Dealers in robot arms want a human-sized, left-handed five-finger robotic hand for firms that sort and pack mixed goods in unheated halls. It must work tools and packs made for people, and keep hold of them when the arm's stop button cuts the supply. Film and tape catch in gaps, so the thumb's moving root must be covered and no cable may show. Everything that moves the hand must lie in the hand, because the arm offers only a bolting face and one cable.

Dealers do the repairs. They must be able to change a finger with small hand tools.

The maker is a young robotics firm with its own machine shop. It can afford small rubber moulds, but no hard tooling for plastic or metal. One fitter builds each hand.

| Need | Target or limit |
|---|---|
| Volume | 150 a year |
| Joints | 16, with at least 6 movements commanded separately |
| Height, arm face to longest fingertip | 260 mm at most |
| Width of palm, without thumb | 105 mm at most |
| Mass | 700 g at most |
| Payload | 1.2 kg a digit |
| Force on each finger pad | 12 N |
| Thumb holds against all four fingers | 48 N |
| Finger curl, all joints together | 200° at least |
| Thumb swing across the palm | 75° at least |
| Finger, open to closed, empty | 1 s at most |
| Supply | 24 V, 72 W at most |
| Supply lost | grip stays |
| Air | −20 to 40 °C, dry, dusty |
| Arm's adapter | spigot 56 mm outside, 50 mm inside, up to 2 mm high; six M3 on a 62 mm circle, going 3 mm into the hand; one 3 mm locating pin on that circle |
| Arm's cable | four-pin M8 plug in the middle: 24 V and RS-485 |

# The design

**Sixteen joints, six motors**

A payload of 1.2 kg weighs 11.8 N, so 12 N on a pad covers both. The hard cases are a straight finger, where that force has its longest lever, and the thumb, which meets all four fingers at once.

A motor for each joint would be the most agile. Sixteen 12 mm motors at 17.1 g weigh 274 g before any gears or screws, and at 12 W each they ask 192 W. I take six: one a finger, one for the thumb's bend and one for its swing. The outer joints follow by coupling.

Tendons could do that coupling. On a pulley of 6 mm radius the knuckle alone needs 12 × 81.5 / 6 = 163 N of tension, and a cord that stretches has to be retensioned by the dealer. Rigid links keep their length, so the motor's count also tells the pose. In each finger a crossed link from the palm turns the middle joint, and a second one from the first segment turns the end joint. The ranges are 83, about 87.5 and 72°.

**Holding on without current**

A ball screw would waste little, but it runs backward under load, so each drive would need a brake. A 4 mm trapezoidal screw with 0.8 mm lead rises at about 4° against a friction angle of about 6°, so it locks itself. The price is an efficiency near 0.4. With gearhead, gears and pins the whole chain reaches 0.25.

The motor gives 2.8 mN m through 53:1, so the rod pulls 2.8 × 53 × 2π / 0.8 × 0.2508 = 292 N. In the straight finger the outer joints start at 0.73 and 0.55 of the knuckle's rate. A force 19.5 mm up the tip then acts on 81.5 + 0.73 × 43.5 + 0.55 × 19.5 = 124 mm. The crank's lever there is 5.7 mm, so 12 N ask 260 N, plus a few newtons for the return springs. It fits, and the 0.8 A current limit allows 365 N.

The crank has a 7.5 mm radius and swings evenly about its best position, which takes 9.9 mm of stroke. That is 12.4 screw turns, or 659 motor turns. Done in one second it means 39,500 rpm, against 52,000 with no load.

In line, motor and screw would reach 82 mm below the knuckle, into the space where the thumb's swing drive lies across the palm. So the motor stands beside the screw, and two 24-tooth gears, module 0.5, fold the drive back. Four such units fit side by side at a 20.5 mm pitch, inside a palm about 92 mm wide. The fifth unit swings the thumb through 85°. A 12 N side load at 111 mm or less, with the swing's torsion spring, asks about 1.45 N m; 292 N on the 5.4 mm end lever gives 1.6.

**A thumb against four fingers**

The sixth unit is the thumb's own base segment. In the open thumb, with the coupled joints, 1 N on the pad, 21 mm up the tip, acts on roughly 158 mm. On a finger's lever of 7.5 mm, 48 N would put about 1,010 N into a screw rated at 600. I therefore hang two drive links on posts about 15 mm in front of the base joint, which gives the rod a lever of 15.9 mm and brings it to about 480 N. The bearings take 670 N. The motor can't push that hard: 365 N gives some 37 N at the pad, and the controller stops at 30. The thumb holds 48 N because its screw locks.

This grip pushes on the screw, where a finger's pulls. The thumb's gear plate therefore has its bearing shoulder on the other side, and four screws to the guide where a finger's has two.

**Pieces and how they are made**

At 150 hands the metal is milled, turned or laser-cut, and the gears are hobbed. Frame, segments and guides are 7075. The frame's two spars are 3 mm wide and 10 mm deep at 50 mm above the arm's face. Four pads at 12 N bend them there with 48 × 171 = 8.2 N m, or about 82 MPa, and a little more where the swing housing's seat cuts in. That is far below the alloy's proof stress of about 500 MPa.

The first finger segment is milled in two halves, so that links, springs and pins can be laid in before it closes. The thumb's middle segment is split likewise. No pin relies on its fit alone: each is shut in, riveted, clipped or kept by a screw.

The links are phosphor bronze in cold-rated grease, laser-cut with reamed eyes. The finger's drive link is 3 mm thick and 2.2 mm wide at its waist: 260 / 6.6 = 39 MPa. Knuckle pins are hardened 42CrMo4 in PTFE-lined bushes. Extension springs pull the fingers and the thumb open, so the play up to each finger's middle joint lies on the gripping side.

Shells and gear covers are PA12, printed from powder, which needs no tool. Only the pads and the thumb's boot are moulded, in silicone. The boot is a bellows with a 1 mm wall and three deep valleys that open as the thumb swings. A screwed ring clamps it to the palm shell, and beads and grooves hold the rest, so it comes off without cutting.

Bought in are motors, screws with their nuts, bearings, lined and flanged bushes, springs, dowels, clips, connectors and fasteners.

**Current, leads and order of work**

One 60 × 58 mm board under the raised back carries six motor bridges. It holds the whole hand to 3 A. Hall counts are saved when the supply falls, and since the screws lock, the pose is still right on waking. The finger leads run back past the knuckle bar to plugs on the board. The thumb's lead loops under the swing axis and is tied to a spar.

The fitter starts with flange, socket and frame, then screws on four finished fingers from behind, and the thumb with its swing. Boot and clamp ring go over the thumb, then come palm shell, board and back shell. Service runs backward. The thumb itself hangs on six pins under four screws.

**Check against the brief**

- Volume: the only hard moulds are small ones for rubber. That the shop can build 150 a year isn't shown; the machine and fitting hours a hand have to be added up before release.
- Joints: met, 16 with 6 commanded.
- Height: met, 145 + 88 = 233 mm of 260.
- Palm width: met, about 92 mm of 105.
- Mass: my budget is 540 g. The pieces add up to an estimated 615 g, over my budget but inside the limit; to be weighed.
- Payload and 12 N a pad: met by calculation at the straight finger, with about a tenth in hand. Screw efficiency when cold or worn is the least certain figure; to be tested. Below about 0.36 the rated torque falls short, and the gearheads need a higher reduction.
- Thumb, 48 N: met as a holding load square to the pad, not as a driving one. Sideways it is missed: the swing's screw reaches its rating at 600 × 5.4 / 111 = 29 N, so the thumb has to be swung to face the fingers. The controller must therefore hold all fingers that press on its side to 20 N together, which isn't in the model yet and weakens a side grip, because four at 15 N would load that screw to about twice its rating. With the torsion spring, 20 N put about 430 N into it; what the fingers really press is to be measured, since it hangs on the screws' efficiency. The buyer still has to say whether 48 N is needed there too; if so, the swing needs a larger crank and a longer, slower stroke, and the palm must grow to hold them. The model still has the smaller crank, shorter stroke and narrower palm. If all fingers press with their controlled limit of 15 N, the open thumb's screw is at its full 600 N, with nothing in hand; in this pose that limit has to come down toward 12 N before release.
- Curl: met, about 242° against 200°. Swing: met, 85° against 75°.
- Closing time: met by calculation, about 0.8 s empty against 1 s; in cold grease to be tested.
- Supply: met, 24 V and 72 W. That is 3 A, the M8 socket's full rating, so its warming at 40 °C is to be tested.
- Grip after a stop: met by calculation, with 4° of thread against 6° of friction; creep under vibration is to be tested.
- Cold: to be tested. Dust: to be tested; the thumb's root is covered, but the finger joints are open.
- Cables, drives and adapter: met; no cable shows, all six drives lie in the hand, and the flange has the register, threads and pin hole.
- Finger change: met with small hand tools, but the hand must come off the arm, with shells, boot and board removed. Rivets have to be drilled out only when a tip is parted from its finger.
- Tools and packs made for people: not shown; the grip has to be tried on real handles and packs.

Another weak spot still open is the rigid chain. It has no clutch, and 600 / 21.6 = 28 N on a straight fingertip reaches the screw's rating, so the arm needs its own collision stop. The dealers have yet to say whether theirs trips below that; if not, the drives need an overload clutch between screw and finger, because the screw locks. A light push on the back of a fingertip also overcomes the return springs and opens the joints' play.

design.py (build123d, millimetres) builds the pieces and their assembly, and ends with product, the parts list, where each made piece names the folder of its shop programs. Its other words: bodies: what moves as one, the first standing still; joins: how the copies of a body hold; joints: a tree, each at 0 in the pose drawn; flexible: thin and springy; loops: pins that close a linkage; couples: gears, screws, belts and cables; springs: their two ends; cables: drawn only; order: each copy with the way it comes from, and how far; show: about six seconds of the product at work; stands: false if it is held, hung or bolted down; mounted: what a wall, door or bench holds; slings: cloth or cord fast to two bodies; bends: pressed aside as the other moves; yearly: how many are made in a year; spec: the ratings, loads, sizes and flows of such a product; drives: what moves each axis; tools: tool points with their payload. Part 1 of 3:

FILE: design.py
"""Five-finger linkage hand, left: 16 joints, worked by six self-locking screw drives that lie in the hand."""
import functools
import itertools
import math

from build123d import *

# z runs from the flange to the fingertips, +x toward the thumb, +y out of the palm.

# ---- Pins, fits and small screws
PIN, DRIVE_PIN, BIG_PIN, SHAFT = 2, 2.5, 3, 4
TIGHT, BUSH_TIGHT, BOND = 0.01, 0.02, 0.02  # of a pin's press fit, which keeps a thin eye elastic, of a bush's, and of a seat in retaining compound
PIVOT_PLAY, PLAY = 0.03, 0.05  # of a pin in its eye or bush, and of the other running fits
PIN_D, TURNED_D, M6_OVER = PIN + TIGHT, PIN + 2 * TIGHT, 0.005  # the small pins are oversize, for holes reamed to 2 +0.004, and the turned one, which scatters, more so; the larger ones are m6, for holes reamed small
# No pin is held by its fit alone: it is shut in, riveted, or has a head and a clip or a keeper screw
CLIPS = {1.5: (4, 0.4), 1.9: (4.5, 0.5), 2.3: (6, 0.6)}  # DIN 6799, by its groove: outside, thickness
WINDOW, SHUT_IN = 1.6, 0.4  # through which a drift reaches a pin that is shut in between two halves, and the room behind that pin for the reamer's lead
BUSH_D, BUSH_L, BUSH_LEAD = 3, 2, 0.15  # bronze bush of the outer joints
LEAD_IN, PIN_LEAD, EDGE = 0.3, 0.2, 0.1
BASE_BUSH_BORE, BASE_BUSH_D, BASE_BUSH_L, BASE_LEAD = BIG_PIN + PIVOT_PLAY, 4.5, 3, 0.2  # PTFE-lined bush of the base joints; sold oversize, and sized with a mandrel once it is in
PITCH = {1.6: 0.35, 2: 0.4, 3: 0.5, 7: 0.5, 10: 0.75}
FREE = {1.6: 1.8, 2: 2.2, 3: 3.2}
SLOTTED_FREE, SMALL_HEAD_SEAT, CAP_SEAT, M2_CAP_SEAT, PIN_SEAT = 1.7, 2.7, 3.2, 4.2, 3.2
LINK_T, LONG_T, DRIVE_T = 1.5, 2, 3
LINK_SLOT, LONG_SLOT, DRIVE_SLOT = [thick + 0.2 for thick in (LINK_T, LONG_T, DRIVE_T)]
LINK_EYES = {PIN: 2, DRIVE_PIN: 2.5, BIG_PIN: 2.7}  # radius round each size of pin
NUT_FLATS_M3, NUT_T = 5.5, 1.5
TONGUE, FORK = 6.2, 6.35

# ---- Drive unit. Its origin is on the screw's axis, on top of the gear plate, and the motor lies toward -y
MODULE, TEETH, GEAR_FACE, GEAR_HUB, GEAR_HUB_D, BACKLASH = 0.5, 24, 2, 1, 4.3, 0.06
GEAR_CENTRES = MODULE * TEETH
JOURNAL, JOURNAL_FLAT = 3, 1.2
GEAR_BORE, GEAR_FLAT, GEAR_HOLE, GEAR_HOLE_CIRCLE = JOURNAL + 1.5 * BOND, JOURNAL_FLAT + BOND, 2, 7  # the gears slide onto their flats
MOTOR_D, MOTOR_L, MOTOR_PILOT, MOTOR_ROOM, REDUCTION = 12, 35, 5, 6.2, 53
MOTOR_RATED, MOTOR_PEAK, MOTOR_RPM = 2.8, 3.5, 52000  # mN m for good, at 0.64 A, and at the controller's limit of 0.8 A; speed with no load
EFFICIENCY = 0.75 * 0.95 * 0.4 * 0.88  # gearhead, spur pair, lead screw, pins
MOTOR_HOLES = [(0, -GEAR_CENTRES + way * 4.75) for way in (1, -1)]
PLATE_R, PLATE_T, SPIGOT_D, SPIGOT_H, SPIGOT_SEAT, WEB_BORE = 6.9, 3, 9.8, 3, 3.6, 6.4
PLATE_HOLES = [(way * 4.5, -5.1) for way in (1, -1)]
PLATE_SCREW_SEAT, PLATE_CORNER, PLATE_LIP = -1.3, 4.7, 0.8
THUMB_PLATE_HOLES = PLATE_HOLES + [(way * PLATE_CORNER, PLATE_CORNER) for way in (1, -1)]  # the thumb's grip pushes its plate off the guide, so that plate is square in front, for two more screws
THRUST_D, THRUST_W = 8, 2.5
THRUST_TOP = 2 * THRUST_W - PLATE_T
SCREW_D, LEAD, SCREW_TOP, SCREW_END = 4, 0.8, 21.3, -8.1  # the thread rises at 4 degrees and its friction angle is 6: it locks itself
COLLAR_D, COLLAR_T, SCREW_THREAD = 4.7, 1, -5.4  # a thin M3 nut draws gear and bearings up against the collar
NUT_D, NUT_L, NUT_FLATS, NOSE_D, NOSE_L = 8.8, 7, 8, 7, 3
GUIDE_BORE, GUIDE_R, GUIDE_FOOT, FOOT_HALF = 9, 5.7, 6, 6.2
ROD_D, ROD_PIN, ROD_HOLLOW, ROD_OVER = 8.9, 15.5, 11.3, 2.3  # hard anodising leaves 0.04 of play; ROD_PIN: from the nut's shoulder to the cross pin
COVER_WALL, COVER_FLOOR, COVER_DOME, DOME_D, COVER_PLAY, COVER_LEDGE, LEDGE_TIP, HOOK_CATCH = 0.8, -7.3, -9.3, 9, 0.2, 0.55, 0.3, 0.5
CRANK, DRIVE_LINK, ROD_OFFSET, HINGE_Z, OVERRUN = 7.5, 16, 6, 47, 0.1  # the hinge lies ROD_OFFSET beside the screw, HINGE_Z over the plate

# ---- Fingers. A segment's origin is its hinge; profiles and pins are (y, z) from there.
SEATS = {"index": (30.75, 3.5, 138), "middle": (10.25, 2, 145), "ring": (-10.25, 2, 142), "little": (-30.75, 3.5, 134)}
FIRST_L, SECOND_L, TIP_L, END_JOINT_Y = 38, 24, 26, -1
KNUCKLE_RANGE, MIDDLE_RANGE, END_RANGE = 83, 88, 72
FINGER_SPEED, THUMB_SPEED, PAYLOAD, TIP_FORCE = 105, 48, 1.2, 12


def polar(radius, angle):
    return radius * math.cos(math.radians(angle)), radius * math.sin(math.radians(angle))


GEAR_HOLES = [polar(GEAR_HOLE_CIRCLE / 2, a) for a in range(0, 360, 60)]
FINGER_CRANK = polar(CRANK, KNUCKLE_RANGE / 2)
LONG_ANCHOR, LONG_PIN = polar(4.7, 118), polar(4.6, 18)  # crossed: 87.5 degrees at the middle joint, which starts slowly, so that a straight finger is strong
SHORT_ANCHOR, SHORT_PIN = polar(5, 116), polar(5.9, 23)  # crossed: 72 degrees at the end joint
EAR_IN, EAR_OUT, CHEEK_IN, CHEEK_SEAT = 2.7, GUIDE_R, 5.8, 7.9
FORK_FLOOR, BASE_BORE = -4.2, 40.5
BASE_BACK, BASE_SCREWS, BASE_TOP = -7, [(way * 3.6, -7.3) for way in (1, -1)], -7.5
# Rows: z, half width, back, front
FIRST_ROWS = [(-5, 8.3, -6.3, 8), (2, 8.4, -6.4, 8.1), (9, 8.2, -6.4, 8.1), (15, 7.7, -6.4, 8), (21, 7.3, -6.3, 8), (28, 8.1, -6.3, 8.3), (34, 8.1, -6.2, 8.5), (41, 8, -6, 8.4), (48, 7.5, -5.8, 8.2)]
SECOND_ROWS = [(-5, 7.3, -5.7, 7.2), (3, 7.3, -5.7, 7.2), (11, 7.1, -5.6, 7.2), (19, 6.6, -5.4, 7.2), (28, 6.8, -5.3, 7.1)]
FINGER_FULL, FINGER_MID = (2.6, 2.3), 0.5  # how full the back and the front are, and the widest line
FIRST_SCREWS = [(y, z) for y in (-4.85, 5.7) for z in (11.8, 25.8)]
FIRST_SCREW_SEAT, ANCHOR_SEAT, ANCHOR_SEAT_D, ANCHOR_HEAD = 2.2, 6, 4.8, 4.6
MIDDLE_PIN_SEAT, MIDDLE_PIN_L, END_PIN_SEAT, END_SEAT_D = 7, 12, 5.6, 4.2
SHOULDER, STOP_GAP, STOP_FRONT = 8.8, 0.1, -3  # behind STOP_FRONT the middle segment's shoulders are its back stop, which takes a knock off the links
# Two return springs in the first segment pull the finger open, so that its pins and the screw always bear on the side that grips
SPRING_WIRE, SPRING_D, SPRING_COILS, SPRING_RATE, SPRING_TENSION, SPRING_STRETCH = 0.6, 3.8, 22, 1.8, 4.3, 1.2  # N/mm, N of initial tension, and mm in the straight finger
SPRING_LOOP = 3.4  # smaller than the coil, which keeps it at 45% of the wire's strength under the 13 N of a closed finger
SPRING_X, SPRING_POST, SPRING_EYE, SPRING_HOLE, SPRING_POST_DEPTH = 3.8, (1.5, 9.6), polar(2.7, 218), 0.8, 7.05
SENSOR_DEPTH = 0.6
FINGER_TIP = dict(rows=[(-4, 6.4, -5.5, 8), (1, 6.4, -5.7, 8), (6, 6.4, -5.9, 8), (11, 6.3, -6, 7.9), (15.5, 6.1, -5.9, 7.3), (19.5, 5.8, -5.6, 6.3)], length=TIP_L, full=(2.4, 2.6), split=-2.3, nail=5.5, tab=3, pad=8.6,
                  screws=[(3.8, 12), (2.7, 21.5)], seat=1.7, sensor=(3.4, 8, 15.5, SENSOR_DEPTH), pin=SHORT_PIN, gap=LINK_SLOT, slot=5.3, heel=[(-2.7, -2.7, 2.6), (0.9, -2.7, 2.5), (9, -0.2)], back=-4.6)
CORE_T, CORE_BOSS, CORE_WALL, CORE_THREAD = 1, 4.5, 1.5, 2.3

# ---- Thumb. It lies in an upright plane through the swing axis; its places are (distance from that axis, height).
SWING_AXIS, SWING_POSE, SWING_RANGE = (17.5, 7.5), 50, (-42, 43)
THUMB_KNUCKLE, THUMB_RISE, THUMB_BENDS = (61, 84.5), 22, (6, 20)
THUMB_SECOND_L, THUMB_TIP_L, THUMB_RANGE, THUMB_SECOND_RANGE, THUMB_END_RANGE = 29, 32, 38, 36, 36
# The thumb opposes four fingers, so its screw works on twice their lever: two links pull on the bracket, 15 mm in front of the base joint.
# Two side links from the bracket turn the middle segment, and an end link from the base turns the tip. Places are in the drive unit
THUMB_PIVOT, POST_PITCH, POST_ANGLES = (-10.5, 11), 7.8, (-4, 14)  # the base joint, and from there to the posts of the side links and of the drive links
THUMB_ROD_Z, THUMB_ROD_PIN, THUMB_ROD_OVER = 24, 13.4, 2.8  # the cross pin in the open thumb, and in its rod
SIDE_PIN, SIDE_LUG_R = (-4.2, -8), 2.9  # in the middle segment, under the boot
THUMB_ANCHOR, THUMB_PIN = polar(5.4, 144), polar(5.4, 25)  # crossed
THUMB_EAR_IN, THUMB_EAR_OUT, SIDE_LINK_X = LONG_SLOT / 2, 4.1, FOOT_HALF + 0.1
SIDE_LINK_OUT, PIVOT_BUSH_D, PIVOT_CHEEK_R = SIDE_LINK_X + LONG_T, 4, 3.6
THUMB_FORK_FLOOR, THUMB_GUIDE, THUMB_BORE, THUMB_CRADLE = -2.6, 37.3, 37.6, MOTOR_L + 0.5
THUMB_SPRING_POST, THUMB_SPRING_EYE = (2.4, 5.6), polar(4.6, 227)  # two return springs pull the tip open, and through the links the whole thumb
THUMB_START, LIP_GROOVE, LIP_DEPTH = -4.9, (-4, -2), 0.7  # the middle segment's end, and the groove for the boot's lip
THUMB_ROWS = [(-5.5, 8.4, -9.4, 8.4), (3, 8.6, -9.8, 8.7), (11, 8.7, -9.9, 8.9), (19, 8.7, -9.6, 9.1), (26, 8.6, -9.1, 9.2), (32, 8.4, -8.3, 9), (38, 8, -7.2, 8.5)]
THUMB_FULL = (2.6, 2.6)
THUMB_SCREWS = [(6.6, 8.3), (6.6, 16.2), (-7.2, 7.4), (-7.2, 19.8)]
THUMB_SCREW_SEAT, THUMB_PIN_SEAT, THUMB_SEAT_D, THUMB_PIN_L = 3.4, 8, 4.5, 14
THUMB_TIP = dict(rows=[(-6, 8, -9, 9.2), (0, 8.1, -9.4, 9.4), (5, 8.3, -9.9, 9.6), (10.5, 8.6, -10.4, 9.9), (16, 8.6, -10.6, 9.7), (21, 8.3, -10.3, 9)], length=THUMB_TIP_L, full=(2.3, 2.5), split=-3.8, nail=4.6, tab=4.6, pad=6.1,
                 screws=[(5.3, 9.8), (4, 25)], seat=3.7, sensor=(6.4, 13, 17.5, 4.5), pin=THUMB_PIN, gap=LONG_SLOT, slot=4.6, heel=[(-4.7, 0.3, 3), (-4.5, -5.2, 1.4), (1, -3, 2.5), (10, 3)], back=-7, wall=True, eye=THUMB_SPRING_EYE)

# ---- Swing joint
SWING_Z, SWING_BACK, HUB_R, HUB_Z = 69.5, -7.5, 3.6, (54.8, 84.5)
SWING_BUSH_D, SWING_BUSH_L, SWING_FLANGE_D, SWING_FLANGE_T = 5.5, 4, 9.5, 0.75
SWING_EAR_R, SWING_EAR_T, SWING_GUIDE, SWING_HEAD_SEAT = 4.8, 3, 39.3, 5.4  # the head of the cross pin is sunk, to clear the motor
ARM_IN, ARM_OUT, POST_FACE, POST_WALL_R, ARM_HOLE = SIDE_LINK_OUT + 0.1, 11.2, 11.9, 3.8, (14.5, 69.5, 7)  # POST_FACE: the arms are thicker round their three posts
FORK_Z, CRANK_HALF = (62.3, 73.1), 3.6
SET_SCREW_Z, SET_SCREW_L, SET_SCREW_FACE = 58.5, 3, 5
STUB_PLAY, STUB_HEAD, KEEPER_L, KEEPER_HEAD = 0.01, 5.6, 4, (4, 0.6)  # the stub pins slide into the arms, and a flat screw head between each two holds them down
SWING_PLATE, SWING_PLATE_FRONT, CRANK_SLOT = (SWING_AXIS[0] - HINGE_Z + SWING_GUIDE, 20), -3.3, 3.9
SWING_SCREWS = [(14, 58), (14, 78), (-10, SWING_Z)]
WEB_THREAD = 2.5  # of the last screw, which ends short of the guide's bore
# A torsion spring on the hub turns the thumb away from the palm with 49 to 115 N mm, more than its weight asks, so that the swing has no free play
TORSION_WIRE, TORSION_D, TORSION_COILS, TORSION_RATE, TORSION_WOUND = 1, 8.5, 9.6, 0.78, 105  # N mm a degree, and degrees as drawn
TORSION_ARBOR = 6  # the hub is slimmer inside the spring, so that the thumb's gear cover swings past the coils
TORSION_TANG, TANG_L, TANG_HOLE, TORSION_LEG = polar((TORSION_D - TORSION_WIRE) / 2, 75), 2.5, 1.1, 225  # its tang in the bracket, and the heading of the leg that bears on the housing

# ---- Flange, frame and board
FLANGE_D, FLANGE_T = 67, 5
# The arm's adapter has a ring 56 by 50 across as its spigot, which clears the shells' screws, and six M3 that go 3 deep
REGISTER_D, REGISTER_DEPTH, MOUNT_CIRCLE, MOUNT_HOLES, MOUNT_THREAD, MOUNT_CORE = 56, 2.5, 62, 6, 3.75, 4.55
MOUNT_DOWEL, MOUNT_DOWEL_DEPTH = (0, MOUNT_CIRCLE / 2), 4  # 3 H7 on the palm's side, for the adapter's locating pin as in ISO 9409-1
POST_HALF, POST_TOP, POST_STEP, POST_WALL = 10, 23, 7, -5.5
SOCKET_ROOM, SOCKET_SEAT, SOCKET_HOLE, WRENCH_ROOM = 14, 4, 10.2, 17  # a 3 mm panel for the host connector and its nut
POST_SCREWS = [(way * 6.5, z) for way in (1, -1) for z in (11.5, 19)]
FRAME_BACK, FRAME_WEB, BAR_BACK, RIB_FRONT = -15.5, -12.5, -8, -5.5
BEAM_BACK, BEAM_FRONT, BEAM_END, LEAD_WAY = -14, -10.4, 30.75, 12.2  # the knuckle bar's deep middle, and its gussets behind the motors, which leave the leads a way
RAIL_X, RAIL_W, RIB_TOP, SHELL_POST_Z, TAB_Y, TAB_HALF, TAB_ROOM = 20.5, 3, 133, 121.5, -9.3, 2.3, 4
SPAR_FRONT, SPAR_DEEP, SPAR_FOOT = -2.5, (12, 50), POST_HALF + 0.1  # the spars are deepest where they bend most
SPAR_KNEES = (SPAR_FOOT + RAIL_W, 27), (RAIL_X + RAIL_W / 2, 45)
BOARD_W, BOARD_H, BOARD_T, BOARD_X, BOARD_Z, STANDOFF = 60, 58, 1.2, -1, 85, 5
BOARD_HOLES = [(way * RAIL_X, BOARD_Z + up * 7) for way in (1, -1) for up in (1, -1)]
# Sockets: width, depth, height, the plug's sizes and how far it goes in; and where each stands, at the top (1) or the bottom (-1)
MOTOR_SOCKET, HOST_SOCKET, SOCKET_INSET = (13.25, 4.05, 4.25, (11.25, 5.7, 3), 3.2), (13.4, 7, 6, (12.3, 7.5, 4.1), 5.5), 0.8
SOCKET_PLACES = {"index": (21.9, 1), "middle": (7.3, 1), "ring": (-7.3, 1), "little": (-21.9, 1), "thumb bend": (21, -1), "thumb swing": (6.4, -1), "host": (-9.5, -1)}
FOOT_SCREWS = [(x, y) for y in (8, -8) for x in (20.5, -20.5)]

MOTOR_LEAD, HOST_LEAD = 1.8, 2.7
TIE_LEAD = (-(RAIL_W + MOTOR_LEAD) / 2, -8)  # where the thumb's lead is tied to the spar

# ---- Shell: a cage of rows (z, thumb side, little side, front, back, half width of the raised back, its face, how far it is raised)
SHELL_WALL, SEAM_Y = 1.3, 1
PALM_RIB, PALM_RIB_T, PALM_RIB_Y, PALM_STRUT, PILLAR_D, PILLAR_GAP = (46, 120), 2.4, 14, (83, 89), 4, 0.3
SEAM_TONGUES = [(1, 17), (-1, 17), (-1, 70), (-1, 110)]  # side and height
SHELL_ROWS = [(5, 28.8, 29, 18, -20, 22, -21, 0), (13, 28.2, 28.4, 18, -19.8, 22, -21, 0), (21, 28, 28.6, 18, -19.8, 22, -21, 0), (29, 29.2, 30.4, 18.2, -20.4, 23, -23.5, 0.3), (35, 31, 33, 18.6, -21, 25, -25, 0.8),
              (40, 33.5, 35.6, 21.5, -21, 28.5, -27, 0.9), (45, 35.6, 38, 23.2, -21, 32, -30.5, 1), (52, 38.2, 40.2, 23.6, -21, 33.2, -30.8, 1), (62, 40.8, 42.8, 23.6, -21, 34, -31.2, 1), (76, 43.2, 45.2, 23.4, -20.5, 34.8, -31.6, 1),
              (92, 44.8, 47, 23, -20, 35.6, -31.8, 1), (106, 45.4, 47.4, 22.4, -19.5, 35.8, -31.6, 1), (118, 45.2, 47.2, 21.6, -19, 35.6, -31.2, 1), (126, 44.9, 46.2, 20.9, -18.5, 34.8, -30.4, 1),
              (131.5, 44.5, 45.6, 20.3, -18.3, 32.6, -29.6, 1), (134.5, 44.2, 45.1, 20, -18.2, 29.5, -29, 0.92), (136.5, 43.9, 44.7, 19.8, -18.1, 28, -28, 0.05), (141, 43.1, 43.6, 19.5, -17.8, 28, -28, 0),
              (148, 41.8, 42, 19, -17.2, 28, -28, 0), (154, 40.5, 40.5, 18.5, -16.8, 28, -28, 0)]
BACK_FULL = [(5, 2.05), (25, 2.05), (55, 2.8), (110, 2.8), (154, 2.1)]  # z, and how much fuller than an ellipse
BACK_INSET = 2  # of the raised back, on the thumb side
KNUCKLE_WAVE, PALM_HOLLOW = 1.2, (-14, 72, 13, 24, 1.6)  # the hollow: x, z, half width, half height, depth
# The open top: (x, height) along the front and along the back
RIM_FRONT = [(-48, 131.4), (-41, 128.4), (-31, 127.4), (-24, 129), (-17, 133.6), (-10, 135.2), (-2, 136), (10, 138), (17, 136.2), (24, 132.4), (31, 131.2), (39, 132.6), (46, 137)]
RIM_BACK = [(-48, 128.6), (-42, 136.5), (-38, 141), (-32, 144.2), (-23, 146.4), (-10, 150), (0, 150.4), (10, 151.4), (19, 150.6), (27, 148), (35, 145.4), (41, 139.6), (46, 136)]

# ---- Boot. The skirt's edge: (bearing from +x, height), from the top over the palm.
SKIRT = [(14, 118.5), (33, 117.6), (50, 113.8), (70, 107.4), (86, 99), (92, 88), (93.5, 78), (93.5, 67), (89, 56.5), (72, 46.5), (52, 40.8), (33, 39), (12, 41.5), (-4, 47.5), (-12, 57), (-15, 70), (-17, 84), (-16, 97), (-10, 110), (0, 116.5)]
SKIRT_LAP, SKIRT_T, BOOT_WALL = 4.5, 0.9, 1
# Under the shells' edge the skirt has a second flange with a bead, which a ring clamps. Laps run in from the skirt's edge
BEAD_LAPS, BEAD_H, CLAMP_LAPS, CLAMP_T, CLAMP_SQUEEZE = (1, 2.3), 0.6, (2.4, 6.4), 1.6, 0.15
CLAMP_LUGS = [((39.7, 2.2, 121), 0), ((0, 15.5, 105), 7), ((-4, 16, 80.5), 11), ((3, 15.5, 44.5), 18), ((26, 8.5, 36), 22)]  # the face of each boss, and the nearest point of the skirt
LUG_D, LUG_T, LUG_POST, LUG_PILOT, LUG_FREE, TAPPING_L = 5, 1.6, 3, 1.7, 2.4, 6.5
# Folds: top, bottom, half width. The three valleys are narrow and deep, and open as the thumb moves
FOLDS = [((25.5, 101), (23, 48.6), 22), ((30, 99.2), (28.6, 48.8), 21.3), ((33.6, 89.4), (32.6, 56), 15.4), ((36.5, 95.3), (36.2, 52), 19.3), ((39.4, 90.6), (39.9, 59.4), 12.4), ((42.8, 96.4), (44, 54.9), 19), ((47.7, 93.5), (47.7, 61.9), 14.1),
         ((50.8, 94.4), (52.3, 58), 17.5), ((53, 94.1), (56, 65.6), 13.6)]
FOLD_FULL, VALLEYS, VALLEY_FULL, FLANKS = (2.15, 2.15), (2, 4, 6), (1.9, 2.6), ((0.2, 1.25), (0.8, 0.8))  # FLANKS: share of a valley's depth, and its half width there
COLLAR_FOLD, COLLAR_WAY, COLLAR_GROOVE, COLLAR_FLANGE, COLLAR_GRIP = 6, -20.3, 3.6, (1, 1.4), 0.65  # the last valley is stretched into the collar's groove; thickness and height of its flanges
MOUTH, LIP_GRIP = -1, 0.35  # where the boot ends on the thumb's middle segment, and how far the bead of its lip is stretched

UP = (Align.CENTER, Align.CENTER, Align.MIN)
X, Y, Z = Vector(1, 0, 0), Vector(0, 1, 0), Vector(0, 0, 1)


# ---- Features that many pieces share
def outline(*corners):
    """A polygon; a corner's third number rounds it."""
    with BuildSketch() as sketch:
        Polygon(*[c[:2] for c in corners], align=None)
        for u, v, *radius in corners:
            if radius:
                fillet(sketch.vertices().sort_by_distance((u, v, 0))[0], radius[0])
    return sketch.sketch


def across(sketch, x0, x1, mode=Mode.ADD, at=(0, 0)):
    """Extrudes a (y, z) profile from x0 to x1."""
    extrude(Plane.YZ.offset(x0) * Pos(*at) * sketch, x1 - x0, dir=X, mode=mode)


def through(sketch, y0, y1, mode=Mode.ADD):
    """Extrudes an (x, z) profile from y0 to y1."""
    extrude(Plane.XZ.offset(-y0) * sketch, y1 - y0, dir=Y, mode=mode)


def upright(sketch, z0, z1, mode=Mode.ADD):
    extrude(Plane.XY.offset(z0) * sketch, z1 - z0, dir=Z, mode=mode)


def panel(u0, u1, v0, v1, radius=0):
    return outline(*[(u, v, radius) if radius else (u, v) for u, v in ((u0, v0), (u1, v0), (u1, v1), (u0, v1))])


def drop(to, small, large):
    """What lies between a small round at the origin and a large one at that place."""
    flank = 90 + math.degrees(math.asin((large - small) / 2 / math.hypot(*to)))
    sides = [math.degrees(math.atan2(to[1], to[0])) + way * flank for way in (-1, 1)]
    return outline(*[polar(small / 2, a) for a in sides[::-1]], *[moved(to, polar(large / 2, a)) for a in sides])


def boss(at, along, d, length, mode=Mode.ADD):
    with Locations(Plane(at, z_dir=along)):
        Cylinder(d / 2, length, align=UP, mode=mode)


def hole(at, along, d, depth):
    boss(at, along, d, depth, Mode.SUBTRACT)


def seat(at, along, d, depth, lead=LEAD_IN):
    """A reamed bore with a lead-in."""
    hole(at, along, d, depth)
    with Locations(Plane(at, z_dir=along)):
        Cone(d / 2 + lead, d / 2, lead, align=UP, mode=Mode.SUBTRACT)


def pin_hole(at, along, depth, d=PIN):
    """The press fit of a pin, which enters at that place."""
    seat(at, along, d, depth, PIN_LEAD)


def tap_depths(d, screw):
    """Depth of thread and of core hole under a screw that goes in so far."""
    return screw + 1.6 * PITCH[d], screw + 3.3 * PITCH[d]


def tapped(at, along, d, screw):
    thread, core = tap_depths(d, screw)
    hole(at, along, d, thread)
    hole(at, along, d - PITCH[d], core)


def moved(point, by):
    return tuple(a + b for a, b in zip(point, by))


def turned(point, angle):
    c, s = polar(1, angle)
    return point[0] * c - point[1] * s, point[0] * s + point[1] * c


def between(table, at):
    """Straight interpolation in a table whose rows rise in their first value."""
    k = min(max(sum(row[0] <= at for row in table) - 1, 0), len(table) - 2)
    a, b = table[k], table[k + 1]
    return [u + (v - u) * ((at - a[0]) / (b[0] - a[0])) for u, v in zip(a[1:], b[1:])]


def oval(half, back, front, full, mid, angle):
    """A point of a section that is fuller than an ellipse."""
    c, s = polar(1, angle)
    n, high = (full[1], front - mid) if s > 0 else (full[0], mid - back)
    r = (abs(c) ** n + abs(s) ** n) ** (-1 / n)
    return half * r * c, mid + high * r * s


def closed(points):
    return Wire([Edge.make_spline(points, periodic=True, parameters=list(range(len(points) + 1)))])


def even(rows, count=26):
    """Rows at even steps along the outline, with its corners eased."""
    run = [0, *itertools.accumulate(math.dist(a[:2], b[:2]) for a, b in zip(rows, rows[1:]))]
    table = [(s, *row) for s, row in zip(run, rows)]
    rows = [between(table, k * run[-1] / (count - 1)) for k in range(count)]
    return [rows[0], *[[(a + 2 * b + c) / 4 for a, b, c in zip(*three)] for three in zip(rows, rows[1:], rows[2:])], rows[-1]]


def limb(rows, full, mid, half=False):
    """The smooth body of a segment, or its +x half."""
    wires = []
    for z, *sizes in even(rows):
        if half:
            points = [Vector(*oval(*sizes, full, mid, a), z) for a in range(-90, 91, 15)]
            wires.append(Wire([Edge.make_spline(points, [X, -X]), Edge.make_line(points[-1], points[0])]))
        else:
            wires.append(closed([Vector(*oval(*sizes, full, mid, a), z) for a in range(0, 360, 15)]))
    return Solid.make_loft(wires)


def rod_pin_z(crank, offset=ROD_OFFSET):
    """Height of the push rod's pin in its drive unit, with the crank pin at that place about the hinge."""
    return HINGE_Z + crank[1] - math.sqrt(DRIVE_LINK**2 - (crank[0] - offset) ** 2)


def stroke(swing):
    """The ends of the cross pin's way for a crank that swings so far."""
    return rod_pin_z(polar(CRANK, -swing / 2)) - OVERRUN, rod_pin_z(polar(CRANK, swing / 2)) + OVERRUN


# ---- Drive unit
def pin_way(ends, width, plane):
    """The outline of a slot along the cross pin's way; plane lies at the guide's foot, with its x along the screw."""
    with BuildSketch(plane) as sketch:
        with Locations((sum(ends) / 2, 0)):
            SlotCenterToCenter(ends[1] - ends[0], width)
    return sketch.sketch


def guide(length, ends, pin=DRIVE_PIN, slot_along=X, spine=None, yoke=None, half=GUIDE_R, holes=PLATE_HOLES):
    """The tube in which the push rod slides, with the foot for the gear plate and the slot that keys and stops the rod."""
    front = [(way * FOOT_HALF, PLATE_CORNER + 1.7, 1.5) for way in (1, -1)] if holes == THUMB_PLATE_HOLES else [(5.3, 1.9), (-5.3, 1.9)]
    with BuildPart() as tube:
        Cylinder(GUIDE_R, length, align=UP)
        upright(outline(*front, (-FOOT_HALF, -4), (-FOOT_HALF, -8, 1), (FOOT_HALF, -8, 1), (FOOT_HALF, -4)), 0, GUIDE_FOOT)
        if spine:
            through(spine, -GUIDE_R, GUIDE_R)
        if yoke:
            across(yoke, -half, half)
        hole((0, -GEAR_CENTRES, 0), Z, 2 * MOTOR_ROOM, GUIDE_FOOT)
        seat((0, 0, 0), Z, SPIGOT_D, SPIGOT_SEAT, BASE_LEAD)
        for x, y in holes:
            tapped((x, y, 0), Z, 1.6, 4 + PLATE_SCREW_SEAT)
        extrude(pin_way(ends, pin + 2 * PLAY, Plane((0, 0, 0), x_dir=Z, z_dir=slot_along)), GUIDE_R + 1, both=True, mode=Mode.SUBTRACT)
    return tube.part


def stadium(radius, square=False):
    """An outline round both gears."""
    with BuildSketch() as sketch:
        with Locations((0, -GEAR_CENTRES / 2)):
            SlotCenterToCenter(GEAR_CENTRES, 2 * radius, rotation=90)
        if square:
            RectangleRounded(2 * radius, 2 * radius, radius - PLATE_CORNER)
    return sketch.sketch


def plate_blank(holes):
    with BuildPart() as plate:
        upright(stadium(PLATE_R, holes == THUMB_PLATE_HOLES), -PLATE_T, 0)
        Cylinder(SPIGOT_D / 2 - 0.015, SPIGOT_H, align=UP)
        hole((0, -GEAR_CENTRES, 0), -Z, MOTOR_PILOT + PLAY, PLATE_T)
        for x, y in holes + MOTOR_HOLES:
            hole((x, y, 0), -Z, FREE[1.6], PLATE_T)
            hole((x, y, PLATE_SCREW_SEAT), -Z, CAP_SEAT, PLATE_T)
    return plate.part


def make_gear_plate():
    with BuildPart() as plate:
        add(plate_blank(PLATE_HOLES))
        hole((0, 0, -PLATE_T), Z, WEB_BORE, PLATE_T + SPIGOT_H)
        seat((0, 0, -PLATE_T), Z, THRUST_D + BOND, 2 * THRUST_W, BASE_LEAD)  # the grip draws the pair of bearings against the shoulder; retaining compound holds them the other way
    return plate.part


def make_thumb_gear_plate():
    """The thumb's grip pushes on its screw, so here the bearings' shoulder lies toward the gears."""
    with BuildPart() as plate:
        add(plate_blank(THUMB_PLATE_HOLES))
        boss((0, 0, -PLATE_T), -Z, THRUST_D + 2 * PLATE_LIP, PLATE_LIP)
        hole((0, 0, -PLATE_T), -Z, WEB_BORE, PLATE_LIP)
        seat((0, 0, SPIGOT_H), -Z, THRUST_D + BOND, SPIGOT_H + PLATE_T, BASE_LEAD)
    return plate.part


def d_shape(d, flat):
    with BuildSketch() as sketch:
        Circle(d / 2)
        with Locations((flat, 0)):
            Rectangle(d, d, align=(Align.MIN, Align.CENTER), mode=Mode.SUBTRACT)
    return sketch.sketch


def make_spur_gear():
    pitch_r = MODULE * TEETH / 2
    base_r, root_r, tip_r = pitch_r * math.cos(math.radians(20)), pitch_r - 1.25 * MODULE, pitch_r + MODULE
    involute = lambda r: math.degrees(math.tan(a := math.acos(min(base_r / r, 1))) - a)
    half = lambda r: 90 / TEETH - math.degrees(BACKLASH / 2 / pitch_r) + involute(pitch_r) - involute(r)
    with BuildPart() as gear:
        with BuildSketch():
            with BuildLine():
                for a in [k * 360 / TEETH for k in range(TEETH)]:
                    for way in (1, -1):
                        Line(polar(root_r, a + way * half(root_r)), polar(base_r, a + way * half(base_r)))
                        ThreePointArc(*[polar(r, a + way * half(r)) for r in (base_r, pitch_r, tip_r)])
                    Line(polar(tip_r, a - half(tip_r)), polar(tip_r, a + half(tip_r)))
                    Line(polar(root_r, a + half(root_r)), polar(root_r, a + 360 / TEETH - half(root_r)))
            make_face()
        extrude(amount=GEAR_FACE)
        Cylinder(GEAR_HUB_D / 2, GEAR_FACE + GEAR_HUB, align=UP)
        upright(d_shape(GEAR_BORE, GEAR_FLAT), 0, GEAR_FACE + GEAR_HUB, Mode.SUBTRACT)
        for x, y in GEAR_HOLES:  # to save weight
            hole((x, y, 0), Z, GEAR_HOLE, GEAR_FACE)
    return gear.part


def gear_cover(square):
    inner = PLATE_R + COVER_PLAY
    with BuildPart() as room:
        upright(stadium(inner, square), COVER_FLOOR + COVER_WALL, -PLATE_T - LEDGE_TIP)
        fillet(room.edges().group_by(Axis.Z)[0], COVER_WALL)
        chamfer(room.edges().group_by(Axis.Z)[-1], COVER_LEDGE)  # the ledge slopes away from the teeth
    with BuildPart() as cover:
        upright(stadium(inner + COVER_WALL, square), COVER_FLOOR, -1.5)
        fillet(cover.edges().group_by(Axis.Z)[0], 2 * COVER_WALL)
        boss((0, 0, COVER_DOME), Z, DOME_D, COVER_FLOOR - COVER_DOME)
        fillet(cover.edges().group_by(Axis.Z)[0], COVER_WALL)
        upright(stadium(inner, square), -PLATE_T, 0, Mode.SUBTRACT)
        upright(stadium(inner - COVER_LEDGE, square), -PLATE_T - LEDGE_TIP, 0, Mode.SUBTRACT)  # the ledge lies against the plate, above the gears
        add(room.part, mode=Mode.SUBTRACT)
        hole((0, 0, COVER_DOME + COVER_WALL), Z, DOME_D - 2 * COVER_WALL, 3)
        for way in (1, -1):  # two hooks snap over the gear plate
            hook = [(inner, -1.5), (inner + COVER_WALL, -1.5), (inner + COVER_WALL, 2), (inner, 2), (PLATE_R - HOOK_CATCH, 0.6), (PLATE_R - HOOK_CATCH, COVER_PLAY), (inner, COVER_PLAY)]
            through(outline(*[(way * x, z) for x, z in hook]), -8.5, -5)
            for y in (-9.1, -5):
                through(panel(way * (inner - 1), way * (inner + 1), COVER_FLOOR + 2 * COVER_WALL, 0), y, y + 0.6, Mode.SUBTRACT)
    return cover.part


def make_gear_cover():
    return gear_cover(False)


def make_thumb_gear_cover():
    return gear_cover(True)


def rod_blank(pin_at, over, pin):
    with BuildPart() as rod:
        Cylinder(ROD_D / 2, pin_at + over, align=UP)
        chamfer(rod.edges().filter_by(GeomType.CIRCLE), LEAD_IN)
        hole((0, 0, 0), Z, NOSE_D - PITCH[NOSE_D], ROD_HOLLOW)  # room for the screw's end
        hole((0, 0, 0), Z, NOSE_D, NOSE_L + 1)
        seat((ROD_D / 2, 0, pin_at), -X, pin - TIGHT, ROD_D)
    return rod.part


CLEVIS_FLOOR = ROD_PIN - LINK_EYES[DRIVE_PIN] - 0.4


def make_push_rod():
    with BuildPart() as rod:
        add(rod_blank(ROD_PIN, ROD_OVER, DRIVE_PIN))
        across(panel(-5, 5, CLEVIS_FLOOR, ROD_PIN + 3), -DRIVE_SLOT / 2, DRIVE_SLOT / 2, Mode.SUBTRACT)
    return rod.part


def make_thumb_push_rod():
    return rod_blank(THUMB_ROD_PIN, THUMB_ROD_OVER, BIG_PIN)


def make_motor_case():
    with BuildPart() as case:
        Cylinder(MOTOR_D / 2, MOTOR_L, align=UP)
        for z in (13, 31.5):  # gearhead, motor and the cap of its Hall sensors
            upright(ring(MOTOR_D - 0.6, MOTOR_D + 1), z, z + 0.4, Mode.SUBTRACT)
        boss((0, 0, 0), -Z, MOTOR_PILOT, 1)
        hole((0, 0, -1), Z, JOURNAL + PLAY, 6.05)
        for x, y in MOTOR_HOLES:
            hole((x, y + GEAR_CENTRES, 0), Z, 1.6, 3.5)
    return case.part


def ring(inner, outer):
    with BuildSketch() as sketch:
        Circle(outer / 2)
        Circle(inner / 2, mode=Mode.SUBTRACT)
    return sketch.sketch


def make_motor_shaft():
    with BuildPart() as shaft:
        boss((0, 0, -PLATE_T), Z, JOURNAL, PLATE_T + 5)
        upright(d_shape(JOURNAL, JOURNAL_FLAT), -PLATE_T - GEAR_FACE - GEAR_HUB, -PLATE_T)
    return shaft.part


def make_lead_screw():
    with BuildPart() as screw:
        with BuildSketch(Plane.XZ):
            steps = [(JOURNAL, SCREW_END), (JOURNAL, THRUST_TOP), (COLLAR_D, THRUST_TOP), (COLLAR_D, THRUST_TOP + COLLAR_T), (SCREW_D, THRUST_TOP + COLLAR_T), (SCREW_D, SCREW_TOP)]
            Polygon((0, SCREW_END), *[(d / 2, z) for d, z in steps], (0, SCREW_TOP), align=None)
        revolve(axis=Axis.Z)
        upright(panel(JOURNAL_FLAT, 2, -2, 2), SCREW_END, 0.2 - PLATE_T, Mode.SUBTRACT)  # the gear's flat runs out through the thread
    return screw.part


def make_lead_nut():
    with BuildPart() as nut:
        boss((0, 0, 0), -Z, NUT_D, NUT_L)
        upright(panel(-NUT_FLATS / 2, NUT_FLATS / 2, -5, 5), -NUT_L, 0, Mode.INTERSECT)  # flats for a spanner
        Cylinder(NOSE_D / 2, NOSE_L, align=UP)
        hole((0, 0, NOSE_L), -Z, SCREW_D + PLAY, NUT_L + NOSE_L)
    return nut.part


def make_sleeve(bore, d, length):
    """Bushes and the rings of bearings."""
    with BuildPart() as sleeve:
        upright(ring(bore, d), 0, length)
        chamfer(sleeve.edges().filter_by(GeomType.CIRCLE), EDGE)
    return sleeve.part


def make_joint_bush():
    return make_sleeve(PIN_D + PIVOT_PLAY, BUSH_D + BUSH_TIGHT, BUSH_L)


def make_pivot_bush():
    return make_sleeve(BIG_PIN + PIVOT_PLAY, PIVOT_BUSH_D + BUSH_TIGHT, BUSH_L)


def make_swing_bush():
    """The flange's underside is at z = 0."""
    with BuildPart() as bush:
        boss((0, 0, SWING_FLANGE_T), -Z, SWING_BUSH_D, SWING_BUSH_L)
        chamfer(bush.edges().filter_by(GeomType.CIRCLE).sort_by(Axis.Z)[0], 0.5, 0.5 * math.tan(math.radians(30)), reference=bush.faces().filter_by(GeomType.CYLINDER)[0])
        Cylinder(SWING_FLANGE_D / 2, SWING_FLANGE_T, align=UP)
        hole((0, 0, SWING_FLANGE_T), -Z, SHAFT, SWING_BUSH_L)
        rims = bush.edges().filter_by(GeomType.CIRCLE).group_by(Axis.Z)[-1].sort_by(SortBy.RADIUS)
        chamfer(rims[0], 0.3 * SWING_FLANGE_T)
        fillet(rims[-1], 0.2 * SWING_FLANGE_T)
    return bush.part


# ---- Links
def link(length, waist, thick, pin, over=0):
    """over."""
    with BuildPart() as part:
        with BuildSketch() as sketch:
            Rectangle(length, waist, align=(Align.MIN, Align.CENTER))
            with Locations((0, 0), (length, 0)):
                Circle(LINK_EYES[pin])
            fillet([v for v in sketch.vertices() if abs(v.Y) > 0.1], 3)
            with Locations((0, 0), (length, 0)):
                Circle((pin + over + PIVOT_PLAY) / 2, mode=Mode.SUBTRACT)
        extrude(amount=thick)
    return part.part


KNUCKLE = (-ROD_OFFSET, HINGE_Z)  # in the drive unit
LONG_ENDS = LONG_ANCHOR, moved(LONG_PIN, (0, FIRST_L))  # in the first segment
SHORT_ENDS = SHORT_ANCHOR, moved(SHORT_PIN, (END_JOINT_Y, SECOND_L))  # in the middle segment
SIDE_LEVER = polar(POST_PITCH, POST_ANGLES[0])
DRIVE_LEVER = moved(SIDE_LEVER, polar(POST_PITCH, POST_ANGLES[1]))
SIDE_ENDS = moved(THUMB_PIVOT, SIDE_LEVER), moved(KNUCKLE, turned(SIDE_PIN, -THUMB_BENDS[0]))  # in the thumb's drive unit
PULL_ENDS = moved(THUMB_PIVOT, DRIVE_LEVER), (0, THUMB_ROD_Z)  # of its drive links, likewise
THUMB_ENDS = turned(THUMB_ANCHOR, THUMB_BENDS[0]), moved(turned(THUMB_PIN, -THUMB_BENDS[1]), (0, THUMB_SECOND_L))  # in the thumb's middle segment


def thumb_rod_z(bend):
    """Height of the thumb's cross pin in its drive unit, with the base joint bent so far."""
    y, z = moved(THUMB_PIVOT, turned(DRIVE_LEVER, bend))
    return z + math.sqrt(math.dist(*PULL_ENDS) ** 2 - y**2)


THUMB_STROKE = THUMB_ROD_Z - OVERRUN, thumb_rod_z(THUMB_RANGE) + OVERRUN


def make_drive_link():
    return link(DRIVE_LINK, 2.2, DRIVE_T, DRIVE_PIN)


def make_long_link():
    return link(math.dist(*LONG_ENDS), 2.2, LONG_T, BIG_PIN)


def make_short_link():
    return link(math.dist(*SHORT_ENDS), 2.2, LINK_T, PIN, 2 * TIGHT)


def make_thumb_drive_link():
    return link(math.dist(*PULL_ENDS), 3, LONG_T, BIG_PIN)


def make_thumb_side_link():
    return link(math.dist(*SIDE_ENDS), 3, LONG_T, BIG_PIN)


def make_thumb_end_link():
    return link(math.dist(*THUMB_ENDS), 2.4, LONG_T, PIN, TIGHT)


# ---- Turned pins; the head's seat is at z = 0. grip: what lies between head and clip, or between a rivet's heads; tail: beyond the clip
HEAD_T, PIN_CHAMFER, END_PLAY = 0.7, 0.2, 0.15
KNUCKLE_PIN = dict(d=BIG_PIN, grip=2 * CHEEK_SEAT, head=5, clip=2.3, tail=0.85)
ANCHOR_PIN = dict(d=TURNED_D, grip=2 * ANCHOR_SEAT, head=ANCHOR_HEAD, clip=1.5, tail=0.6)
CROSS_PIN = dict(d=DRIVE_PIN, grip=2 * GUIDE_R + PLAY, head=3.3, thick=0.4, clip=1.9, tail=0.6)  # its head is small, to pass the boot's bead
CRANK_PIN = dict(d=DRIVE_PIN, grip=2 * CRANK_HALF, head=4, clip=1.9, tail=0.6)  # of the swing
THUMB_LINK_PIN = dict(d=BIG_PIN, grip=2 * SIDE_LINK_OUT + PLAY, head=4.5, clip=1.9, tail=0.6)
STUB_PIN_L = POST_FACE - SIDE_LINK_X
RIVET_SINK = 0.35
JOINT_RIVET = dict(grip=2 * END_PIN_SEAT, head=3, thick=0.5)
LINK_RIVET = dict(grip=TONGUE - 2 * RIVET_SINK, head=SMALL_HEAD_SEAT - 0.1, thick=RIVET_SINK)  # flush in the tip's tongue


def headed_pin(d, length, head, thick=HEAD_T):
    with BuildPart() as pin:
        Cylinder(head / 2, thick, align=UP)
        boss((0, 0, 0), -Z, d, length)
        chamfer([pin.edges().filter_by(GeomType.CIRCLE).sort_by(Axis.Z)[k] for k in (0, -1)], PIN_CHAMFER)
    return pin.part


def clip_groove(pin):
    """Where the groove begins and ends, and the pin's length, all from the head."""
    start = pin["grip"] + END_PLAY
    end = start + CLIPS[pin["clip"]][1] + PLAY
    return start, end, end + pin["tail"]


def clipped_pin(pin):
    start, end, length = clip_groove(pin)
    with BuildPart() as part:
        add(headed_pin(pin["d"], length, pin["head"], pin.get("thick", HEAD_T)))
        upright(ring(pin["clip"], pin["d"] + 1), -end, -start, Mode.SUBTRACT)
    return part.part


def rivet(grip, head, thick):
    """As set: its tail is spun over into a second head."""
    with BuildPart() as part:
        boss((0, 0, 0), -Z, PIN_D, grip)
        for z, way in ((0, Z), (-grip, -Z)):
            boss((0, 0, z), way, head, thick)
        chamfer([part.edges().filter_by(GeomType.CIRCLE).sort_by(Axis.Z)[k] for k in (0, -1)], PIN_CHAMFER)
    return part.part


def make_knuckle_pin():
    return clipped_pin(KNUCKLE_PIN)

def make_anchor_pin():
    return clipped_pin(ANCHOR_PIN)


def make_cross_pin():
    return clipped_pin(CROSS_PIN)


def make_crank_pin():
    return clipped_pin(CRANK_PIN)


def make_thumb_link_pin():
    return clipped_pin(THUMB_LINK_PIN)


def make_stub_pin():
    return headed_pin(BIG_PIN, STUB_PIN_L, STUB_HEAD)


def make_joint_rivet():
    return rivet(**JOINT_RIVET)


def make_link_rivet():
    return rivet(**LINK_RIVET)


# ---- Finger
def make_knuckle_base():
    foot = MOTOR_L + 0.5 - HINGE_Z
    with BuildPart() as base:
        yoke = panel(-3.8, 0.3, HINGE_Z + foot, HINGE_Z + BASE_TOP)  # round the slot's end, which takes a knock on the straight finger
        add(guide(HINGE_Z + BASE_TOP, stroke(KNUCKLE_RANGE), yoke=yoke))
        ears = outline((BASE_BACK, foot), (4.7, foot), (4.7, BASE_TOP), (2.2, BASE_TOP), (2.2, -3.6, 3), (3.9, -1.5, 3), (3, 2.6, 2.5), (-0.95, 6.95, 2.7), (-5, 6.95, 2.7), (-5, -2.5, 1.6), (BASE_BACK, -2.5))
        across(ears, -EAR_OUT, EAR_OUT, at=KNUCKLE)
        across(panel(-9, 9, FORK_FLOOR, 9), -EAR_IN, EAR_IN, Mode.SUBTRACT, KNUCKLE)
        hole((0, 0, 0), Z, GUIDE_BORE, BASE_BORE)
        for way in (X, -X):
            seat(Vector(0, *KNUCKLE) - way * EAR_OUT, way, BASE_BUSH_D, EAR_OUT, BASE_LEAD)
        pin_hole((EAR_OUT, *moved(KNUCKLE, LONG_ANCHOR)), -X, 2 * EAR_OUT, BIG_PIN - TIGHT)  # the cheeks of the first segment shut this pin in
        for x, z in BASE_SCREWS:
            tapped((x, KNUCKLE[0] + BASE_BACK, HINGE_Z + z), Y, 2, 5)
    return base.part


CRANK_PIN_DEPTH, MIDDLE_PIN_DEPTH = 4 + SHUT_IN, MIDDLE_PIN_L / 2 + SHUT_IN  # both pins are shut in between the halves
MIDDLE_PIN_SLIDE = PIN_D + PIVOT_PLAY  # the joint pin is pressed into the far half and slides into the near one, so that any two halves go together
HOOK_ROOM = SPRING_X + SPRING_WIRE / 2 + 0.2
ANCHOR, SPRING_ENDS = moved(SHORT_ANCHOR, (0, FIRST_L)), (SPRING_POST, moved(SPRING_EYE, (0, FIRST_L)))  # in the first segment


@functools.cache
def first_half():
    """What the two halves of the first segment have in common; the split is x = 0."""
    top = FIRST_L + SHOULDER - STOP_GAP
    with BuildPart() as half:
        add(limb(FIRST_ROWS, FINGER_FULL, FINGER_MID, half=True))
        profile = outline((-4, -4, 3.6), (3.4, -4, 3.4), (5.2, 2.7, 1.6), (10, 3.5), (10, FIRST_L - 3.5), (1.8, FIRST_L + 7.8, 4), (STOP_FRONT, top), (-8, top), (-8, 9), (-4, 5, 3))
        across(profile, -1, 10, Mode.INTERSECT)
        across(outline((-9, -6), (9, -6), (9, 2), (4.9, 2), (3.1, 3.9, 2), (-0.9, 7.3, 2), (-9, 7.3)), -1, CHEEK_IN, Mode.SUBTRACT)  # for the ears of the base
        hole((0, -8, 4), Y, 2 * CHEEK_IN - 0.2, 4.8)  # the arch over the knuckle
        across(outline((-3.95, 0), (3.7, 0), (3.7, 31), (-3.45, 31), (-3.45, 13), (-3.95, 9)), -1, LONG_SLOT / 2, Mode.SUBTRACT)  # for the long link, which swings back as the finger closes
        across(outline((2.8, 0), (10, 0), (10, 7.8), (2.8, 7.8, 2.1)), -1, DRIVE_SLOT / 2, Mode.SUBTRACT)  # for the drive link
        across(outline((-3, 9.4, 2.1), (3.7, 6.6, 2.1), (3.7, 28, 2.1), (1.9, 32, 2.1), (-3, 32, 2.1)), -1, CHEEK_IN, Mode.SUBTRACT)  # for the return spring
        across(panel(-3.3, 1.9, 28, FIRST_L + 2.8, 1.1), -1, HOOK_ROOM, Mode.SUBTRACT)  # for its long hook
        pin_hole((CHEEK_IN, *SPRING_POST), X, SPRING_POST_DEPTH - CHEEK_IN, PIN + PLAY)  # its post is shut in between the halves
        across(outline((-4.4, 30.6, 1.1), (10, 30.6), (10, 50), (-4.4, 50)), -1, FORK / 2, Mode.SUBTRACT)  # for the tongue; its corner is round
        hole((0, -2.6, 30.6), Y, FORK, 12)
        hole((0, -8, FIRST_L + 7.4), Y, FORK, 5)
        through(panel(-1, FORK / 2, FIRST_L + 7.4, 50), -8, -3, Mode.SUBTRACT)
        pin_hole((CHEEK_SEAT, 0, 0), -X, CHEEK_SEAT, BIG_PIN - TIGHT)
        across(outline((-9, -6), (3.2, -6), (3.2, 3.2, 3.1), (-9, 3.2)), CHEEK_SEAT, 10, Mode.SUBTRACT)  # a flat for the pin's head or clip
        pin_hole((DRIVE_SLOT / 2, *FINGER_CRANK), X, CRANK_PIN_DEPTH - DRIVE_SLOT / 2, DRIVE_PIN - TIGHT)
        pin_hole((HOOK_ROOM, 0, FIRST_L), X, MIDDLE_PIN_DEPTH - HOOK_ROOM)
        hole((0, 0, FIRST_L), X, WINDOW, MIDDLE_PIN_SEAT)
        hole((MIDDLE_PIN_SEAT, 0, FIRST_L), X, PIN_SEAT, 3)
        hole((0, *ANCHOR), X, PIN, 10)
        hole((ANCHOR_SEAT, *ANCHOR), X, ANCHOR_SEAT_D, 4)
    return half.part


def make_first_segment_near():
    """The half toward the thumb, which takes the screw heads."""
    with BuildPart() as half:
        add(first_half())
        across(drop(SHORT_ANCHOR, PIN_SEAT, ANCHOR_SEAT_D), MIDDLE_PIN_SEAT, 10, Mode.SUBTRACT, (0, FIRST_L))  # a flat joins the seats of the two pins
        pin_hole((ANCHOR_SEAT, *ANCHOR), -X, ANCHOR_SEAT)
        pin_hole((HOOK_ROOM, 0, FIRST_L), X, MIDDLE_PIN_DEPTH - HOOK_ROOM, MIDDLE_PIN_SLIDE)
        for y, z in FIRST_SCREWS:
            hole((0, y, z), X, SLOTTED_FREE, 10)
            hole((FIRST_SCREW_SEAT, y, z), X, SMALL_HEAD_SEAT, 8)
            if y < 0:  # these seats run out at the back
                across(panel(-9, y, z - SMALL_HEAD_SEAT / 2, z + SMALL_HEAD_SEAT / 2), FIRST_SCREW_SEAT, 10, Mode.SUBTRACT)
    return half.part


def make_first_segment_far():
    with BuildPart() as half:
        add(mirror(first_half(), Plane.YZ, mode=Mode.PRIVATE))
        across(panel(-9, 0, -ANCHOR_SEAT_D / 2, ANCHOR_SEAT_D / 2), -10, -ANCHOR_SEAT, Mode.SUBTRACT, ANCHOR)  # the way in for the anchor pin's clip
        for y, z in FIRST_SCREWS:
            hole((0, y, z), -X, 1.6, 10)
    return half.part


END_JOINT = (END_JOINT_Y, SECOND_L)
SECOND_SLOT_TOP, BRIDGE_TOP, HEEL_ROOM, BACK_NOTCH = 10, 15, 18.5, 20.9


def make_second_segment():
    with BuildPart() as segment:
        add(limb(SECOND_ROWS, FINGER_FULL, FINGER_MID))
        profile = outline((-3.6, -3.6, 3), (2.5, -3.6, 3), (8, -0.4), (8, 17.5), (2, SECOND_L + 2.8, 2.5), (-7, SECOND_L + 2.8), (-7, SHOULDER), (-4.1, SHOULDER, 1.1), (-4.1, 6.2), (-0.8, 6.2, 1.1), (-0.8, 3.5, 1.1), (-3.6, 2.3, 2.2))
        across(profile, -9, 9, Mode.INTERSECT)
        for way in (1, -1):
            across(outline((-9, -6), (9, -6), (9, SHOULDER + 1.2), (STOP_FRONT, SHOULDER), (-9, SHOULDER)), way * TONGUE / 2, way * 9, Mode.SUBTRACT)
        across(panel(-9, 9, -6, SECOND_SLOT_TOP), -LONG_SLOT / 2, LONG_SLOT / 2, Mode.SUBTRACT)
        upright(panel(-FORK / 2, FORK / 2, -3.3, 5, 2.1), SECOND_SLOT_TOP, 30, Mode.SUBTRACT)  # the short link's way; its corners are round
        upright(panel(-FORK / 2, FORK / 2, -3.7, 5, 1.1), HEEL_ROOM, 30, Mode.SUBTRACT)  # for the tip's heel as it closes
        upright(panel(-FORK / 2, FORK / 2, 0, 9), BRIDGE_TOP, 30, Mode.SUBTRACT)
        upright(panel(-FORK / 2, FORK / 2, -9, 0), BACK_NOTCH, 30, Mode.SUBTRACT)
        for way in (X, -X):
            seat(-way * TONGUE / 2, way, BUSH_D, TONGUE / 2, BUSH_LEAD)
            hole(Vector(0, *END_JOINT) + way * END_PIN_SEAT, way, END_SEAT_D, 3)
        pin_hole((TONGUE / 2, *LONG_PIN), -X, TONGUE, BIG_PIN - TIGHT)  # the fork of the first segment shuts this pin in
        pin_hole((END_PIN_SEAT, *END_JOINT), -X, 2 * END_PIN_SEAT)
        hole((TONGUE / 2, *SPRING_EYE), -X, SPRING_HOLE, TONGUE)  # for the hooks of the return springs
    return segment.part


# ---- Tips of fingers and thumb: a metal back with the tongue, and a pad moulded on a core that is screwed to it
def tip_body(tip):
    mid = tip["split"] + CORE_T / 2
    z, half, back, front = tip["rows"][-1]
    dome = [(z + (tip["length"] - z) * s, half * c, mid + (back - mid) * c, mid + (front - mid) * c) for c, s in (polar(1, a) for a in range(8, 88, 6))]
    return limb(tip["rows"] + dome, tip["full"], mid)


def tip_screws(tip):
    return [(way * x, z) for x, z in tip["screws"] for way in (1, -1)]


def tip_slot(tip):
    """The floor of the link's slot, from the tab on the back to the front."""
    return (tip["back"] - 1.5, tip["tab"]), (8, tip["slot"])


def tip_segment(tip):
    split, top = tip["split"], tip["pad"] - 0.1
    with BuildPart() as segment:
        add(tip_body(tip))
        across(outline(*tip["heel"], (12, top), (split, top), (split, 40), (-14, 40), (-14, tip["tab"]), (tip["back"], tip["tab"])), -10, 10, Mode.INTERSECT)
        for way in (1, -1):
            across(panel(-14, 14, -6, tip["nail"]), way * TONGUE / 2, way * 10, Mode.SUBTRACT)
            if not tip.get("wall"):
                across(panel(split, 14, 0, top + 1), way * TONGUE / 2, way * 10, Mode.SUBTRACT)
        across(outline((-14, -6), (14, -6), *[(y, *between(tip_slot(tip), y)) for y in (14, -14)]), -tip["gap"] / 2, tip["gap"] / 2, Mode.SUBTRACT)
        wide, long, at, depth = tip["sensor"]  # seat of the optional force sensor
        through(panel(-wide / 2, wide / 2, at - long / 2, at + long / 2, 1.6), split - depth, split + 1, Mode.SUBTRACT)
        for way in (X, -X):
            seat(-way * TONGUE / 2, way, BUSH_D, TONGUE / 2, BUSH_LEAD)
            hole(Vector(0, *tip["pin"]) - way * TONGUE / 2, way, SMALL_HEAD_SEAT, RIVET_SINK)
        pin_hole((TONGUE / 2 - RIVET_SINK, *tip["pin"]), -X, TONGUE)
        if "eye" in tip:  # for the hooks of the return springs
            hole((TONGUE / 2, *tip["eye"]), -X, SPRING_HOLE, TONGUE)
        for x, z in tip_screws(tip):
            hole((x, split, z), -Y, SLOTTED_FREE, 9)
            hole((x, split - tip["seat"], z), -Y, SMALL_HEAD_SEAT, 9)
    return segment.part


def core_blank(tip):
    (x0, z0), (x1, z1) = tip["screws"]
    z, half = tip["rows"][-1][:2]
    edge = [(between(tip["rows"], s)[0], s) for s in (tip["pad"], (tip["pad"] + z) / 2, z)] + [(half * c, z + (tip["length"] - z) * s) for c, s in (polar(1, a) for a in (22, 45, 68))]
    with BuildPart() as core:
        with BuildSketch(Plane.XZ.offset(-tip["split"])):
            with BuildLine():
                rim = Spline(*edge, (0, tip["length"]), *[(-x, s) for x, s in edge[::-1]])
                Line(rim @ 0, rim @ 1)
            make_face()
        extrude(amount=-CORE_T)
        corners = [(x0 + CORE_WALL, z0 - CORE_WALL), (x1 + CORE_WALL, z1 + CORE_WALL)]
        through(outline(*[(x, s, CORE_WALL) for x, s in corners], *[(-x, s, CORE_WALL) for x, s in corners[::-1]]), tip["split"], tip["split"] + CORE_BOSS)
    return core.part


def pad_core(tip):
    with BuildPart() as core:
        add(core_blank(tip))
        for x, z in tip_screws(tip):
            tapped((x, tip["split"], z), Y, 1.6, CORE_THREAD)
    return core.part


def pad(tip):
    with BuildPart() as rubber:
        add(tip_body(tip))
        across(panel(tip["split"] + CORE_T, 14, tip["pad"], 40), -10, 10, Mode.INTERSECT)
        add(core_blank(tip), mode=Mode.SUBTRACT)
    return rubber.part


def make_tip_segment():
    return tip_segment(FINGER_TIP)


def make_pad_core():
    return pad_core(FINGER_TIP)


def make_pad():
    return pad(FINGER_TIP)


def make_thumb_tip():
    return tip_segment(THUMB_TIP)


def make_thumb_pad_core():
    return pad_core(THUMB_TIP)


def make_thumb_pad():
    return pad(THUMB_TIP)
